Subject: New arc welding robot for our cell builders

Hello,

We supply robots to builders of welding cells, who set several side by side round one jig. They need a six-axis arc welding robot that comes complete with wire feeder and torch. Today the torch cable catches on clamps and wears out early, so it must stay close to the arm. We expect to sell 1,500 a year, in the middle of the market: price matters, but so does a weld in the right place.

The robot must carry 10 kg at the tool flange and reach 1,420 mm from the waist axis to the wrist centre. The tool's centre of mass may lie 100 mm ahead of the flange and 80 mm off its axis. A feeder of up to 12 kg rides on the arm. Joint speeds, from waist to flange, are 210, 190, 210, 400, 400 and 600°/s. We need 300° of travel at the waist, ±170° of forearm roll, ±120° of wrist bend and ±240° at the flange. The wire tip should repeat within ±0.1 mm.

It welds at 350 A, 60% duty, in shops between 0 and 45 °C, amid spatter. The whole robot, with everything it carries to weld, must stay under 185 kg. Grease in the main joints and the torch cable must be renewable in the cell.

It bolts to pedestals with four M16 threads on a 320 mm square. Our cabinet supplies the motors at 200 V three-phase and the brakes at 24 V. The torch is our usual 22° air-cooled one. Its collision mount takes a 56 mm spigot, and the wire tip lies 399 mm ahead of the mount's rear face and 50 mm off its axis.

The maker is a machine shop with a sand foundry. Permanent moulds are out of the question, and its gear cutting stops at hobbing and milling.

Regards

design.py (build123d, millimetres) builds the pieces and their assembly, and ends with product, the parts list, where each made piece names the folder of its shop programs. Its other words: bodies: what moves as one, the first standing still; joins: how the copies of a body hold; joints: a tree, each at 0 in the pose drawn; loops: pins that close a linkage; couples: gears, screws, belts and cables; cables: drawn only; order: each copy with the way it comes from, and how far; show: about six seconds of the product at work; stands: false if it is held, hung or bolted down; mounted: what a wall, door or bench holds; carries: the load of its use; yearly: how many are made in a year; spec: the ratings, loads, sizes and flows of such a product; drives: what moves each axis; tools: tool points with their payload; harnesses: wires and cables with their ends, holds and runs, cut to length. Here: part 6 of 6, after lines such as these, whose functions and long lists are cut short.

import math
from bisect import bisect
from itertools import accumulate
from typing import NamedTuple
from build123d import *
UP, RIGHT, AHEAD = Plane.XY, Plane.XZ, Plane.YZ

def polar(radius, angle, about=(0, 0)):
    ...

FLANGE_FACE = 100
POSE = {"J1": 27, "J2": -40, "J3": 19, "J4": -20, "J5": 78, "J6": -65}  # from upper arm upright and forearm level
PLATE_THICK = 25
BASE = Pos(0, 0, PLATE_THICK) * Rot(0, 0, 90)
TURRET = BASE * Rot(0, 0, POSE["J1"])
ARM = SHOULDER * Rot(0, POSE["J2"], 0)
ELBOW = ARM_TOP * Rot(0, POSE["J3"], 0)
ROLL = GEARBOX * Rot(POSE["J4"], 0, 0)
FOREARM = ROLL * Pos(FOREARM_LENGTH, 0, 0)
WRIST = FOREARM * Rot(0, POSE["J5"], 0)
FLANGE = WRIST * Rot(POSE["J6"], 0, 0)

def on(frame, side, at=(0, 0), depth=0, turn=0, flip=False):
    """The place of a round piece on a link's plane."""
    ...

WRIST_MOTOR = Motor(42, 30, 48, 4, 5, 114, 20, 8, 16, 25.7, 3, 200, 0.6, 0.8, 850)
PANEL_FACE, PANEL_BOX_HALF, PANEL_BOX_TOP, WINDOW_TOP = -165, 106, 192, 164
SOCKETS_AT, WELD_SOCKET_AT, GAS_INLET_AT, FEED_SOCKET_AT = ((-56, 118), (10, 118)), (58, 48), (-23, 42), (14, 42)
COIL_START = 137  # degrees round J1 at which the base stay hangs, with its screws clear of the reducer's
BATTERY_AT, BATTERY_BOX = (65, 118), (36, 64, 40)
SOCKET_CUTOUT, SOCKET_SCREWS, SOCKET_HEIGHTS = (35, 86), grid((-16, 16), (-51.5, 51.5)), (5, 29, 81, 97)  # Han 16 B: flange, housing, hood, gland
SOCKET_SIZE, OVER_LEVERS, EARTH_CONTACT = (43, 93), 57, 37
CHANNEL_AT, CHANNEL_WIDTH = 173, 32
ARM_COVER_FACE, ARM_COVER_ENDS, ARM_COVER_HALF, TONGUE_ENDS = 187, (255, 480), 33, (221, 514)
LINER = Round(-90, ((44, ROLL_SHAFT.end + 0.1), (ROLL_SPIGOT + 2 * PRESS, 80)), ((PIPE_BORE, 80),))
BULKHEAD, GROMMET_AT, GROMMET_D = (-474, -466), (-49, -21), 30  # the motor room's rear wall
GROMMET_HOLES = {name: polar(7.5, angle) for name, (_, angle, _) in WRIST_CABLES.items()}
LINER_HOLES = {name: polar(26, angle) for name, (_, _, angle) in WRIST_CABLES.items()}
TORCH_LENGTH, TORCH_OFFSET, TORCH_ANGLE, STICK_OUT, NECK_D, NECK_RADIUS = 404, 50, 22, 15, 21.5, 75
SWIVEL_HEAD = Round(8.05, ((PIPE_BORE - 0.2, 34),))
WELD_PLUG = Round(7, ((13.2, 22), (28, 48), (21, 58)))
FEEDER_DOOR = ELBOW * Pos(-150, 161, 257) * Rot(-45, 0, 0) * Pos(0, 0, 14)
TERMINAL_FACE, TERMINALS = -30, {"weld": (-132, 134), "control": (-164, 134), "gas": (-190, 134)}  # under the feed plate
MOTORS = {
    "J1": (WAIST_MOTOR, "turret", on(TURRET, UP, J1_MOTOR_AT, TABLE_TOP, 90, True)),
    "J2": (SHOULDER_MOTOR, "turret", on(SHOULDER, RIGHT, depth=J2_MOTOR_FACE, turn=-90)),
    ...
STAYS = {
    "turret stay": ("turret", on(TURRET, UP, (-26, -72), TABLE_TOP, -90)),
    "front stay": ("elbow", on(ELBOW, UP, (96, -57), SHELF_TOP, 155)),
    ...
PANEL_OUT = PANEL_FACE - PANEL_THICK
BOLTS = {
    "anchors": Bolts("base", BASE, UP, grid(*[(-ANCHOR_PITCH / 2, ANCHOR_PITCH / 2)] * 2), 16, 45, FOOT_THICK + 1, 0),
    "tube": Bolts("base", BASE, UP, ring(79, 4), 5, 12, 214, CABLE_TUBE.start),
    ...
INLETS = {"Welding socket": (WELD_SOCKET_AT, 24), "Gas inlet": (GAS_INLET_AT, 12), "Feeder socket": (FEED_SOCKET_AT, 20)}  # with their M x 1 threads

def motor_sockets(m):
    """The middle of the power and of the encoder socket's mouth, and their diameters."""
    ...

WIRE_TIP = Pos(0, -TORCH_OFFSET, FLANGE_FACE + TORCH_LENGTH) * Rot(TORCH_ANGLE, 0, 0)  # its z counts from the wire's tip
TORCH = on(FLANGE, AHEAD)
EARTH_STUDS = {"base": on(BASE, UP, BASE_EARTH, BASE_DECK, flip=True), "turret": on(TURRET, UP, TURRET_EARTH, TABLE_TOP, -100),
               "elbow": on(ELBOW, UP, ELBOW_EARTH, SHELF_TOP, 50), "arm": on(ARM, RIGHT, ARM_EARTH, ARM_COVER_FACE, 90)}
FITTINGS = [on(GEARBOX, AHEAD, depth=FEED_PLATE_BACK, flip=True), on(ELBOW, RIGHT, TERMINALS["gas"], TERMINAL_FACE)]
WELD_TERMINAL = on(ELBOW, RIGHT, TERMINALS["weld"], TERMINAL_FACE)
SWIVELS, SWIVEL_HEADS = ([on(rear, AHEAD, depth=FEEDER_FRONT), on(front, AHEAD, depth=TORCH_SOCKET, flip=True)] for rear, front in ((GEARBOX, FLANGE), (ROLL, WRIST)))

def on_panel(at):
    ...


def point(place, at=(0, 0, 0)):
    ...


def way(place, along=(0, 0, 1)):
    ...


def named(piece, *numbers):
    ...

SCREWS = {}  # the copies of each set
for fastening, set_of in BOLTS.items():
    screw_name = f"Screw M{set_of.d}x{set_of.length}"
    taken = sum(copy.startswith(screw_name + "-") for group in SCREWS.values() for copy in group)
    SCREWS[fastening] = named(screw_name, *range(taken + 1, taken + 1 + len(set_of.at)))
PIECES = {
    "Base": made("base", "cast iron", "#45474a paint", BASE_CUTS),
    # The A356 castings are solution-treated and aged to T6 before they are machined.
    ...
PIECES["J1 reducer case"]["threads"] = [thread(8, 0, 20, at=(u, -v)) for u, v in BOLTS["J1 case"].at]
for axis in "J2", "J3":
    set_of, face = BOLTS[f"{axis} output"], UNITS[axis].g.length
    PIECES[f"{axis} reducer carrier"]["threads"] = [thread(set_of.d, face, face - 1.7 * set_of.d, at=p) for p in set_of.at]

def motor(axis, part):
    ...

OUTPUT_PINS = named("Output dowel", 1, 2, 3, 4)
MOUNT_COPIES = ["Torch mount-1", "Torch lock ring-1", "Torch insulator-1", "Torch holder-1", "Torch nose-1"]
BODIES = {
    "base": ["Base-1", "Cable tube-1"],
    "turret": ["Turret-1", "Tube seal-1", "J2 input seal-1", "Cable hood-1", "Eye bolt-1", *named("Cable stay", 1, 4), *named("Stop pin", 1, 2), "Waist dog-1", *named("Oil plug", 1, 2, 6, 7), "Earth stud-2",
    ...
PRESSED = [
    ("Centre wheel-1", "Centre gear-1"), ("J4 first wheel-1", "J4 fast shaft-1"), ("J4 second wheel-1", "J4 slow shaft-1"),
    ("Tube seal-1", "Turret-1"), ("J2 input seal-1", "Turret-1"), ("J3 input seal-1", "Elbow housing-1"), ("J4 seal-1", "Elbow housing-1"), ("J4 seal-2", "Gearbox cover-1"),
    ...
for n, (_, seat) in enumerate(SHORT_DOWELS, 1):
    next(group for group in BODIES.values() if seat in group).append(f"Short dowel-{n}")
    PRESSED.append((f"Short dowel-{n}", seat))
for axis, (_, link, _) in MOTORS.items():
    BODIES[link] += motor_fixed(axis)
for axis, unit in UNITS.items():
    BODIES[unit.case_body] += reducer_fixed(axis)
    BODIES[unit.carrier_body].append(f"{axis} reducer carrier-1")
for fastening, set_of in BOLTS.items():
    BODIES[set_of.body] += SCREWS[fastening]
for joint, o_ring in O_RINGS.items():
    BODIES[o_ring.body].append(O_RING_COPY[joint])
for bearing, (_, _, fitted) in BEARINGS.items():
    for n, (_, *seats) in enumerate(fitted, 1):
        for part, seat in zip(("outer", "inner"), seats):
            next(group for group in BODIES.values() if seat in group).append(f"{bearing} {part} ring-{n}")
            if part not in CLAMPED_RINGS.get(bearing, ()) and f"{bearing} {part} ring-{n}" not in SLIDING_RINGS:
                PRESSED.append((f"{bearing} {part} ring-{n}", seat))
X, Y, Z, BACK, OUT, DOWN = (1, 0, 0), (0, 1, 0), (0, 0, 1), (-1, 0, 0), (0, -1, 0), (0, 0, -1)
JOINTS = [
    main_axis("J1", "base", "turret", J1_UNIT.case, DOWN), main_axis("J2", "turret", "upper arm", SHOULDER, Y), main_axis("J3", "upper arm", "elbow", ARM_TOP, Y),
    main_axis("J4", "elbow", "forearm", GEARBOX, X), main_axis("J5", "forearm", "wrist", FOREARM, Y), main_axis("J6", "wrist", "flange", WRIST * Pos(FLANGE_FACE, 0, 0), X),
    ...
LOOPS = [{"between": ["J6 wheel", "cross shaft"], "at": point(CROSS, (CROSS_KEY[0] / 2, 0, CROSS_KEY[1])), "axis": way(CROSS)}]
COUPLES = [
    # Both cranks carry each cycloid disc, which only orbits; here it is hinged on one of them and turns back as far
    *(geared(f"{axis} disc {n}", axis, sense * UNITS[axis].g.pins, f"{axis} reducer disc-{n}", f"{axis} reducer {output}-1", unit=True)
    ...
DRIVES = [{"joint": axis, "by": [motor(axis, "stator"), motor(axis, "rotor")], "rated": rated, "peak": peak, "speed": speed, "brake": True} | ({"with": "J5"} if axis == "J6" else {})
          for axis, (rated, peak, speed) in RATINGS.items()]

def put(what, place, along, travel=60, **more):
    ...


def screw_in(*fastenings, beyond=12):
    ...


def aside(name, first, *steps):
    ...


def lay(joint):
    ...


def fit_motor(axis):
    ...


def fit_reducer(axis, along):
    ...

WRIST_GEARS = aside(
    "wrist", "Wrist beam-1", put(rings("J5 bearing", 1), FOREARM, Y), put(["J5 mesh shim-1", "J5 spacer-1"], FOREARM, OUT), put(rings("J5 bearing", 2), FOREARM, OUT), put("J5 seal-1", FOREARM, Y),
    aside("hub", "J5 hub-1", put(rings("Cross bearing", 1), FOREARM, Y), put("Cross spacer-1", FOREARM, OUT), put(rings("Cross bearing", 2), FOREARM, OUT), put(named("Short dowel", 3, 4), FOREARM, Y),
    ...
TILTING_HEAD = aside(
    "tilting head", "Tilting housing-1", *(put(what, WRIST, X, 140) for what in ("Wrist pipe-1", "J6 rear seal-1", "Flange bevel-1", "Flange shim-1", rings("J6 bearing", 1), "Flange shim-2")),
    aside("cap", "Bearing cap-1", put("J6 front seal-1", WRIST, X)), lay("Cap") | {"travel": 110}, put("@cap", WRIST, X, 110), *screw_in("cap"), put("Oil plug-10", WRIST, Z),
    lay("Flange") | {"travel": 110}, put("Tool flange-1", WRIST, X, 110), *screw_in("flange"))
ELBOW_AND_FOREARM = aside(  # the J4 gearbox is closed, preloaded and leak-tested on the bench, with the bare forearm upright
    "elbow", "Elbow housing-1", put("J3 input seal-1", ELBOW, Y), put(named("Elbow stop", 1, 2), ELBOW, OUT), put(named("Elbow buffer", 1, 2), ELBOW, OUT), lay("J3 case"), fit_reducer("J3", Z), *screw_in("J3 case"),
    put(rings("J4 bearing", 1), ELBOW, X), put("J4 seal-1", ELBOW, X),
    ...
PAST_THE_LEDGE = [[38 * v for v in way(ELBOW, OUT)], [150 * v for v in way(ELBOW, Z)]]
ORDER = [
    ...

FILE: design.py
    aside("turret", "Turret-1", put("Cable bush-2", BASE, DOWN), put("Tube seal-1", BASE, DOWN), put("J2 input seal-1", TURRET, Y), put("Waist dog-1", BASE, DOWN), *screw_in("waist dog"),
          put(named("Stop pin", 1, 2), TURRET, OUT), put(named("Buffer", 1, 2), TURRET, OUT),
          lay("J1 case"), put("Oil plug-6", TURRET, Y), put("Oil plug-7", BASE, DOWN)),
    put("@turret", BASE, Z, 80), *screw_in("J1 case"), put(["Eye bolt-1", "Earth stud-2", "Oil plug-1", "Oil plug-2", *named("Cable stay", 1, 4)], BASE, Z),
    *screw_in("turret stay", "motor stay"),
    lay("J2 case"), fit_reducer("J2", Z), *screw_in("J2 case"), *fit_motor("J1"), *fit_motor("J2"),
    aside("upper arm", "Upper arm-1", put(OUTPUT_PINS, ARM, Y), put(named("Stop block", 1, 2), ARM, Y), *screw_in("J2 stop", "J3 stop"),
          put(["Earth stud-4", *named("Oil plug", 12, 13)], ARM, OUT), lay("J2 grease"), lay("J3 grease")),
    put("@upper arm", ARM, OUT, 90), put("J2 clamp ring-1", ARM, OUT, 90), *screw_in("J2 output"),
    ELBOW_AND_FOREARM, put("@elbow", ELBOW, Y, 90), put("J3 clamp ring-1", ARM, OUT, 90), *screw_in("J3 output"),
    *fit_motor("J3"), put("Motor guard-1", ELBOW, X, 90), *screw_in("guard"),
    put("Side cover-1", ELBOW, Y), *screw_in("side cover"), put("Blanking cap-1", ELBOW, Y), *fit_motor("J4"), put("Cable stay-3", ELBOW, BACK, 100), *screw_in("rear stay"),
    WRIST_GEARS, put("Cable grommet-1", FOREARM, X, 360), put("@wrist", FOREARM, X, 340), *screw_in("wrist inner", "wrist outer"),
    TILTING_HEAD, lay("Hub"), put("@tilting head", FOREARM, Y), *screw_in("tilt"), put("Inner gasket-1", FOREARM, Y), put("Inner cover-1", FOREARM, Y), *screw_in("inner cover"),
    put("Feeder bracket-1", ELBOW, BACK), *screw_in("bracket"),
    aside("feeder", "Feeder frame-1", put("Feeder motor-1", ELBOW, Y), *screw_in("feeder motor"),
          {"put": ["Feed plate-1"], "path": PAST_THE_LEDGE}, *screw_in("feed plate"), put(named("Pressure knob", 1, 2), ELBOW, Z), put("Feeder cover-1", ELBOW, BACK, 230), *screw_in("feeder cover"),
          {"put": ["Roll guard-1"], "path": PAST_THE_LEDGE}, *screw_in("roll guard"),
          put("Feeder window-1", FEEDER_DOOR, Z), *screw_in("feeder window"), *(put(f"Feeder fitting-{n}", place, Z, 20) for n, place in enumerate(FITTINGS, 1)),
          put("Welding socket-2", WELD_TERMINAL, Z, 20), put(["Swivel stem-1", "Swivel head-1"], ELBOW, X, 80)),
    put("@feeder", ELBOW, BACK, 200), *screw_in("feeder"), put("Welding plug-1", WELD_TERMINAL, Z, 20),
    aside("adapter", "Torch adapter-1", put("Short dowel-8", FLANGE, BACK), put("Short dowel-9", FLANGE, DOWN)), put("@adapter", FLANGE, X), *screw_in("adapter"),
    aside("mount", MOUNT_COPIES, put(["Swivel stem-2", "Swivel head-2"], FLANGE, BACK, 90)), put("@mount", FLANGE, X), *screw_in("mount"), put("Torch neck-1", FLANGE, X),
    *(put(copy, TORCH * WIRE_TIP, Z, 80) for copy in ("Gas diffuser-1", "Contact tip-1", "Gas nozzle-1")),
    put("Arm cover-1", ARM, OUT), *screw_in("arm cover"), put("Cable hood-1", TURRET, BACK, 120), *screw_in("hood", "hood ear"),
    put("Outer gasket-1", FOREARM, OUT), put("Outer cover-1", FOREARM, OUT), *screw_in("outer cover"),
    aside("panel", "Connector plate-1", put(["Panel socket-1", "Plug hood-1"], BASE, BACK), put(["Encoder socket-1", "Encoder hood-1"], BASE, BACK),
          put(["Battery box-1", *(f"{name}-1" for name in INLETS)], BASE, BACK), *screw_in("sockets", "battery")),
    put("@panel", BASE, BACK), *screw_in("panel"),
    put("Base plate-1", BASE, DOWN),
    *({"put": [copy], "path": [[0, 0, 55], [200 * v for v in way(BASE, (*at, 0))]]}
      for n, at in enumerate(BOLTS["anchors"].at) for copy in (f"Anchor washer-{n + 1}", SCREWS["anchors"][n]))]


# ---------------------------------------------------------------- wiring
# The controller and the welding source stand in cabinets of their own; their stop circuit cuts the amplifiers and lets the brakes close.
# Panel socket: 200 V three-phase from six amplifiers, and six 24 V brake outputs of 0.3 to 0.9 A; six cores to each motor's power socket.
#   The phases of J1 (9 A, 16 at the peak) and J2 (8 A, 20) take contacts 1 to 6, of 40 A; J3 (4.4 A), J4 (2.6 A), J5 and J6 (1.8 A) those of 10 A.
#   Its leading earth contact has a lead of its own to the studs of base, turret, upper arm and elbow; the wrist is earthed through its two motors.
# Encoder socket: 5 V 0.2 A and a serial pair for each encoder, in one screened cable each. Six cores and the screen's drain wire take seven small contacts,
#   and the cabinet earths the screens. The 6 V battery keeps the count while the power is off; its leads are crimped in with their cores, 0.27 mm2 together.
# Welding socket: 350 A at 60% duty, as 270 A without end, by three welding leads of 25 mm2 that are crimped in one sleeve at each end; it returns by the workpiece's lead.
# Feeder socket: a pair each for the 42 V 3 A feed motor, the 24 V gas valve, the tachometer and the collision switch. Gas: 6 mm hose.
# All cross J1 in one greased sleeve, which lies in half a coil under the deck; the thick members are fine-stranded single cores, which bear the twist.
# The wrist's four cables cross J4 side by side, greased, between the hollow shaft and the liner that holds the torch cable.
WELD_AMPS = 270
MOTOR_AMPS = {"J1": (9, 0.9), "J2": (8, 0.9), "J3": (4.4, 0.5), "J4": (2.6, 0.3), "J5": (1.8, 0.3), "J6": (1.8, 0.3)}
MOTOR_PLUGS = {"J1": ("M23 6", "M12 8", Z), "J2": ("M23 6", "M12 8", DOWN), "J3": ("M17 7", "M12 8", None), "J4": ("M12 power 6", "M8 8", OUT),
               "J5": ("Micro-Fit 2x3", "JST PHD 2x4", None), "J6": ("Micro-Fit 2x3", "JST PHD 2x4", None)}


def end(copy, by, place, at, out, **more):
    return {"on": copy, "by": by, "at": point(place, at), "out": way(place, out), **more}


def tie(copy, place, at, along, **more):
    return {"tie": copy, "at": point(place, at), "along": way(place, along), **more}


def stay_tie(name, at, along=X):
    return tie("Base stay-1" if name == "base stay" else f"Cable stay-{list(STAYS).index(name) + 1}", STAYS[name][1], at, along)


def led(place, *points):
    return [point(place, p) for p in points]


def motor_end(axis, which):
    m, _, place = MOTORS[axis]
    angled = {"exit": way(place, MOTOR_PLUGS[axis][2])} if MOTOR_PLUGS[axis][2] else {}
    later = {"after": "@wrist"} if m is WRIST_MOTOR else {}
    mouth, out = motor_sockets(m)[which][0], DOWN if m is WRIST_MOTOR else X
    if axis == "J5":  # its leads leave on the load side, in a loop that lets the plugs out through the window
        mouth, out = tuple(Vector(mouth) + (0, 0, 10)), Z
    return end(motor(axis, "cap" if which and m is not WRIST_MOTOR else "housing"), MOTOR_PLUGS[axis][which], place, mouth, out,
               row=way(place, Z if MOTOR_PLUGS[axis][2] == OUT else Y), keyed="by its lead's length and label", **angled, **later)


HEAVY_CORES = [(axis, pin) for axis in ("J1", "J2") for pin in (1, 2, 3)]
POWER_CORES, ENCODER_CORES = ([(axis, pin) for axis in MOTORS for pin in range(1, count + 1)] for count in (6, 7))
CONTACTS = {"power": HEAVY_CORES + [core for core in POWER_CORES if core not in HEAVY_CORES], "encoder": ENCODER_CORES}  # of the panel sockets, from number 1 on


def motor_cores(axis, socket):
    """Net, contact at the base, pin at the motor, colour and amps."""
    amps, brake = MOTOR_AMPS[axis]
    nets = {"power": ((f"{axis} U", "red", amps), (f"{axis} V", "white", amps), (f"{axis} W", "black", amps), ("PE", "green-yellow", 0), (f"{axis} BK+", "brown", brake), (f"{axis} BK-", "blue", brake)),
            "encoder": (("+5V", "red", 0.2), ("0V", "black", 0.2), (f"{axis} SD+", "green", 0.02), (f"{axis} SD-", "yellow", 0.02), ("+6V", "pink", 0.001), ("0VB", "grey", 0.001), ("SCREEN", "clear", 0))}
    return [[net, str(CONTACTS[socket].index((axis, k)) + 1), str(k), colour, load] for k, (net, colour, load) in enumerate(nets[socket], 1)]


def motor_cable(axis, socket, kind, d):
    return {"kind": f"{kind}, torsion-rated", "d": d, "from": socket, "to": f"{axis} {socket}", "cores": motor_cores(axis, socket)}


def motor_wires(axis, mm2):
    return [[net, f"power.{contact}", f"{axis} power.{pin}", f"0.5 mm2 flex {colour}" if "BK" in net else f"{mm2} mm2 flex 600 V {colour}", amps] for net, contact, pin, colour, amps in motor_cores(axis, "power")]


LOWER_TIE, UPPER_TIE = TONGUE_ENDS[0] + 14, TONGUE_ENDS[1] - 14
FEEDER_CORES = (("M+", "red", 3), ("M-", "black", 3), ("GAS+", "brown", 0.3), ("GAS-", "grey", 0.3),
                ("TACHO+", "white", 0.02), ("TACHO-", "blue", 0.02), ("CRASH+", "violet", 0.02), ("CRASH-", "pink", 0.02))
COIL = ((45, 93, 28), (89, 102, 24), (121, 103, 45), (151, 83, 90), (176, 29, 151), (180, 0, 215))  # degrees past the base stay, radius, height
WRIST_LOOP = ((-130, -80, 118), (-195, -68, 132), (-213, -50, 172), (-175, -36, 204), (-110, -32, 204))  # gives the length that J4 winds up
HARNESSES = [
    {"name": "Arm", "after": "Cable grommet-1",
     "ends": {**{socket: end(hood, f"heavy-duty {poles}", BASE, (PANEL_FACE, *at), X, drawn=copy, amps=10, keyed="by its insert", fitted_in_place=True)
                 for at, (socket, copy, hood, poles) in zip(SOCKETS_AT, (("power", "Panel socket-1", "Plug hood-1", 42), ("encoder", "Encoder socket-1", "Encoder hood-1", 72)))},
              "earth": end("Panel socket-1", "ferrule", BASE, (PANEL_FACE, SOCKETS_AT[0][0], SOCKETS_AT[0][1] - EARTH_CONTACT), X),
              **{f"{link} earth": end(f"Earth stud-{n}", "ring M6", stud, (0, 0, 5), BACK, row=way(stud)) for n, (link, stud) in enumerate(EARTH_STUDS.items(), 1)},
              "battery": end("Battery box-1", "JST PHD 2x6", BASE, (PANEL_OUT, *BATTERY_AT), X, row=way(BASE, Z)),
              **{f"{axis} {socket}": motor_end(axis, which) for axis in MOTORS for which, socket in enumerate(("power", "encoder"))},
              "supply": end("Welding socket-1", "screw", BASE, (PANEL_OUT + 8, *WELD_SOCKET_AT), X, amps=400, mm2=95, after="@panel"),
              "inlet": end("Gas inlet-1", "fitting", BASE, (PANEL_OUT + 8, *GAS_INLET_AT), X),
              "socket": end("Feeder socket-1", "screw", BASE, (PANEL_OUT + 8, *FEED_SOCKET_AT), X, row=way(BASE, Z), pitch=2),
              "weld": end("Welding plug-1", "screw", WELD_TERMINAL, (0, 0, WELD_PLUG.end), Z, amps=400, mm2=95, after="Welding plug-1"),
              "gas": end("Feeder fitting-2", "fitting", FITTINGS[1], (0, 0, 14), Z, after="@feeder"),
              "control": end("Feeder frame-1", "M17 8", on(ELBOW, RIGHT, TERMINALS["control"], TERMINAL_FACE), (0, 0, 8), Z, after="@feeder")},
     "holds": {"base": stay_tie("base stay", (0, 35, 159)), "motors": stay_tie("motor stay", (0, 5, 35)), "turret": stay_tie("turret stay", (0, 29.5, 35)),
               "lower": tie("Arm cover-1", ARM, (0, -CHANNEL_AT - 2, LOWER_TIE), Z, after="Arm cover-1"),
               "fork": {"at": point(TURRET, (0, 0, 318)), "along": way(TURRET), "body": "turret"},
               "front": stay_tie("front stay", (0, 29.5, 24.5)), "rear": stay_tie("rear stay", (0, 29.5, 24.5)),
               "weld turret": stay_tie("turret stay", (0, 4.5, 35)), "weld front": stay_tie("front stay", (0, 29, 46)), "weld rear": stay_tie("rear stay", (0, 29, 46)),
               **{name: tie("Arm cover-1", ARM, (0, -ARM_COVER_FACE - 14, z), Z, after="Arm cover-1") for name, z in (("weld lower", LOWER_TIE), ("weld upper", UPPER_TIE))},
               **{f"{name} grommet": {"by": "Cable grommet-1", "at": point(on(FOREARM, AHEAD, GROMMET_AT), (*at, sum(BULKHEAD) / 2)), "along": way(FOREARM, X)} for name, at in GROMMET_HOLES.items()},
               **{f"{name} collar": {"by": "J4 liner-1", "at": point(ROLL, (LINER.end - 2.5, *at)), "along": way(ROLL, X)} for name, at in LINER_HOLES.items()}},
     "runs": [{"via": ["power", 237, *led(BASE, (-122, -42, 112), (-108, 8, 84), (-98, 60, 50)), "base"], "cover": "sleeve"},
              {"via": ["encoder", 197, *led(BASE, (-116, 20, 108), (-100, 64, 54)), "base"], "cover": "sleeve"}, ["earth", 224, *led(BASE, (-115, -40, 72), (-104, 20, 52), (-92, 70, 42)), "base"],
              ["base earth", 224, *led(BASE, (-104, -4, 160), (-102, 55, 65)), "base"], {"via": ["supply", 109, "base"], "cover": "sleeve"},
              ["inlet", 187, *led(BASE, (-115, 0, 42), (-98, 64, 40)), "base"], ["socket", 167, *led(BASE, (-112, 26, 44), (-94, 68, 40)), "base"],
              {"via": ["battery", 181, *led(BASE, (-118, 56, 108), (-100, 62, 56)), "base"], "cover": "sleeve"},
              {"via": ["base", 530, *led(BASE, *((*polar(r, COIL_START - angle), z) for angle, r, z in COIL)), "fork"], "cover": "sleeve"},
              {"via": ["fork", 175, *led(TURRET, (18, 16, 366), (54, 48, 378)), "motors"], "cover": "sleeve"},
              {"via": ["motors", 205, *led(TURRET, (52, 180, 362), (5, 215, 385)), "J1 power"], "cover": "sleeve"}, ["motors", 225, *led(TURRET, (55, 180, 375), (20, 205, 435)), "J1 encoder"],
              {"via": ["motors", 215, *led(TURRET, (68, 185, 352), (110, 215, 335), (148, 190, 327)), "J2 power"], "cover": "sleeve"}, ["motors", 225, *led(TURRET, (66, 200, 358), (108, 240, 350)), "J2 encoder"],
              ["motors", 135, *led(TURRET, (70, 158, 362), (102, 156, 346)), "turret earth"], ["rear", 95, *led(ELBOW, (-112, -76, 122)), "elbow earth"],
              {"via": ["fork", 93, "turret"], "cover": "sleeve"}, ["fork", 95, "weld turret"], ["lower", 100, *led(ARM, (-14, -ARM_COVER_FACE - 2, 195)), "arm earth"],

              {"via": ["turret", 700, *led(TURRET, (30, -170, 335), (120, -265, 350), (165, -260, 440), (105, -200, 505)), "lower",
                       850, *led(ARM, *((0, -CHANNEL_AT, z) for z in (300, 400, 490, 535))), *led(ELBOW, (12, -215, -5), (65, -280, 50), (145, -255, 100), (160, -170, 120)), "front", 153, "rear"], "cover": "grey sleeve"},
              {"via": ["rear", 320, *led(ELBOW, (-145, -60, 95), (-165, 20, 20), (-140, 70, 0)), "J3 power"], "cover": "sleeve"}, ["rear", 390, *led(ELBOW, (-150, -65, 95), (-175, 30, 10), (-140, 112, 0)), "J3 encoder"],
              {"via": ["rear", 285, *led(ELBOW, (-92, -40, 122), (-92, 60, 126), (-100, 130, 126)), "J4 power"], "cover": "sleeve"},
              ["rear", 300, *led(ELBOW, (-100, -40, 122), (-102, 60, 126), (-124, 112, 126)), "J4 encoder"],
              *(["rear", 520, *led(ELBOW, *((x, y - 6 * k, z) for x, y, z in WRIST_LOOP)), *led(ROLL, (-46, *at), (10, *at)), f"{name} collar", 102, f"{name} grommet"]
                for k, (name, at) in enumerate(LINER_HOLES.items())),
              ["J5 power grommet", 190, *led(FOREARM, (-420, -58, -34), (-375, -62, -38), (-350, -76, -24)), "J5 power"],
              ["J5 encoder grommet", 205, *led(FOREARM, (-420, -66, -24), (-375, -80, -34), (-342, -87, -14)), "J5 encoder"],
              ["J6 power grommet", 275, *led(FOREARM, (-420, -46, -42), (-330, -70, -42), (-290, -80, -36)), "J6 power"],
              ["J6 encoder grommet", 290, *led(FOREARM, (-420, -38, -30), (-330, -60, -45), (-285, -66, -42), (-262, -88, -20)), "J6 encoder"],
              {"via": ["weld turret", 760, *led(TURRET, (5, -185, 325), (115, -300, 335), (175, -295, 440), (110, -230, 505)), "weld lower", 267, "weld upper",
                       620, *led(ELBOW, (10, -250, -20), (65, -320, 50), (155, -285, 120), (175, -180, 145)), "weld front", 151, "weld rear"], "cover": "sleeve"},
              {"via": ["weld rear", 100, "weld"], "cover": "sleeve"}, ["weld rear", 185, *led(ELBOW, (-160, -62, 140)), "gas"], {"via": ["weld rear", 135, "control"], "cover": "sleeve"}],
     "wires": [["WELD", "supply.1", "weld.1", "25 mm2 flex black", WELD_AMPS / 3]] * 3 + [
         wire for axis, mm2 in (("J1", 2.5), ("J2", 2.5), ("J3", 0.75), ("J4", 0.75)) for wire in motor_wires(axis, mm2)] + [["PE", f"{start}.1", f"{link} earth.1", "2.5 mm2 flex green-yellow"]
               for start, link in (("earth", "base"), ("base earth", "turret"), ("turret earth", "arm"), ("arm earth", "elbow"))] + [
         [net, f"battery.{2 * n + k}", f"encoder.{7 * n + 4 + k}", f"AWG26 {colour}", 0.001] for n in range(6) for k, net, colour in ((1, "+6V", "pink"), (2, "0VB", "grey"))],
     "cables": [*(motor_cable(axis, "power", "6x0.34 robot cable", 6) for axis in ("J5", "J6")),
                *(motor_cable(axis, "encoder", "6x0.14 screened robot cable with drain wire", 5) for axis in MOTORS), {"kind": "black PU hose", "d": 6, "from": "inlet", "to": "gas"},
                *({"kind": f"4x{mm2} robot cable, torsion-rated", "d": d, "from": "socket", "to": "control",
                   "cores": [[net, str(k), str(k), colour, amps] for k, (net, colour, amps) in enumerate(FEEDER_CORES, 1)][first:first + 4]} for first, mm2, d in ((0, 0.5, 5.7), (4, 0.25, 4.8)))]},
    # The torch cable is a hose package: six fine-stranded welding leads of 16 mm2, gas hose, wire liner and switch cable, which slide on each other in a ribbed spiral guard.
    # It bends at J5 only, where its arch holds the length for the whole travel. The guard is a spiral, where a closed corrugated conduit would be too stiff
    {"name": "Torch", "after": "Inner cover-1",
     "ends": {name: end(f"Swivel head-{n + 1}", "fitting", SWIVEL_HEADS[n], (0, 0, SWIVEL_HEAD.end), Z, amps=500, mm2=96) for n, name in enumerate(("feeder", "torch"))},
     "holds": {},
     "runs": [{"via": ["feeder", 915, *led(FOREARM, (-560, 0, 0), (-300, 2, 0), (-230, 6, 14), (-90, 14, 85)), *led(WRIST, (-20, 0, 0), (40, 0, 0)), "torch"], "cover": "spiral"}],
     "cables": [{"kind": kind, "d": d, "from": "feeder", "to": "torch", **load} for kind, d, load in (
         *[("black extra-flexible welding cable H01N2-E", 10, {"amps": WELD_AMPS / 6})] * 6, ("black PU hose", 8, {}), ("black wire liner hose", 11, {}), ("black two-core robot cable", 5, {"amps": 0.02}))]}]
CABLES = [  # stubs of the cabinet's two cables, and the end of the welding wire, which enters the feeder's rear fitting from a drum
    *({"d": 16, "finish": "black rubber", "through": [["base", point(on_panel(at), (0, 0, SOCKET_HEIGHTS[3])), way(BASE, BACK)], ["base", point(BASE, (-520, at[0] + 20, 8 - PLATE_THICK)), way(BASE, BACK)]]}
      for at in SOCKETS_AT),
    {"d": 1.2, "finish": "copper", "through": [["flange", point(TORCH * WIRE_TIP, (0, 0, z)), way(TORCH * WIRE_TIP)] for z in (-STICK_OUT - 5, 0)]}]

product = {
    "name": "Six-axis arc welding robot, 10 kg, 1420 mm reach",
    "yearly": 1500,
    "pieces": PIECES,
    "bodies": BODIES,
    "joins": [[*pair, "press"] for pair in PRESSED] + [["Circlip-1", "Cable tube-1", "snap"], ["Snap ring-1", "J4 output wheel-1", "snap"],
                                                       ["Small snap ring-1", "J4 second wheel-1", "snap"], ["Torch mount-1", "Torch adapter-1", "clamp"]],
    "joints": JOINTS,
    "loops": LOOPS,
    "couples": COUPLES,
    "drives": DRIVES,
    "tools": [{"on": "Tool flange-1", "at": point(FLANGE, (FLANGE_FACE, 0, 0)), "payload_kg": 10}],
    "harnesses": HARNESSES,
    "cables": CABLES,
    "order": ORDER,
    "show": [
        {"move": {"J1": -45, "J2": 55, "J3": -15, "J4": 45, "J5": -25, "J6": 100}, "seconds": 1.6},
        {"move": {"J1": -10, "J2": 55, "J3": -15, "J4": -5, "J5": -25, "J6": 40}, "seconds": 1.8, "steady": True},
        {"move": {"J1": -14, "J2": 75, "J3": -42, "J4": 20, "J5": -10, "J6": -175}, "seconds": 1.5, "steady": True},
        {"move": dict.fromkeys(POSE, 0), "seconds": 1.6}],
    "stands": False,
    "mounted": ["Base plate-1"],
    "carries": [{"on": ["Tool flange-1"], "newtons": 100}, {"on": ["Feeder bracket-1"], "newtons": 120}],
    "spec": {"grams": 166000, "volts": 200},
}
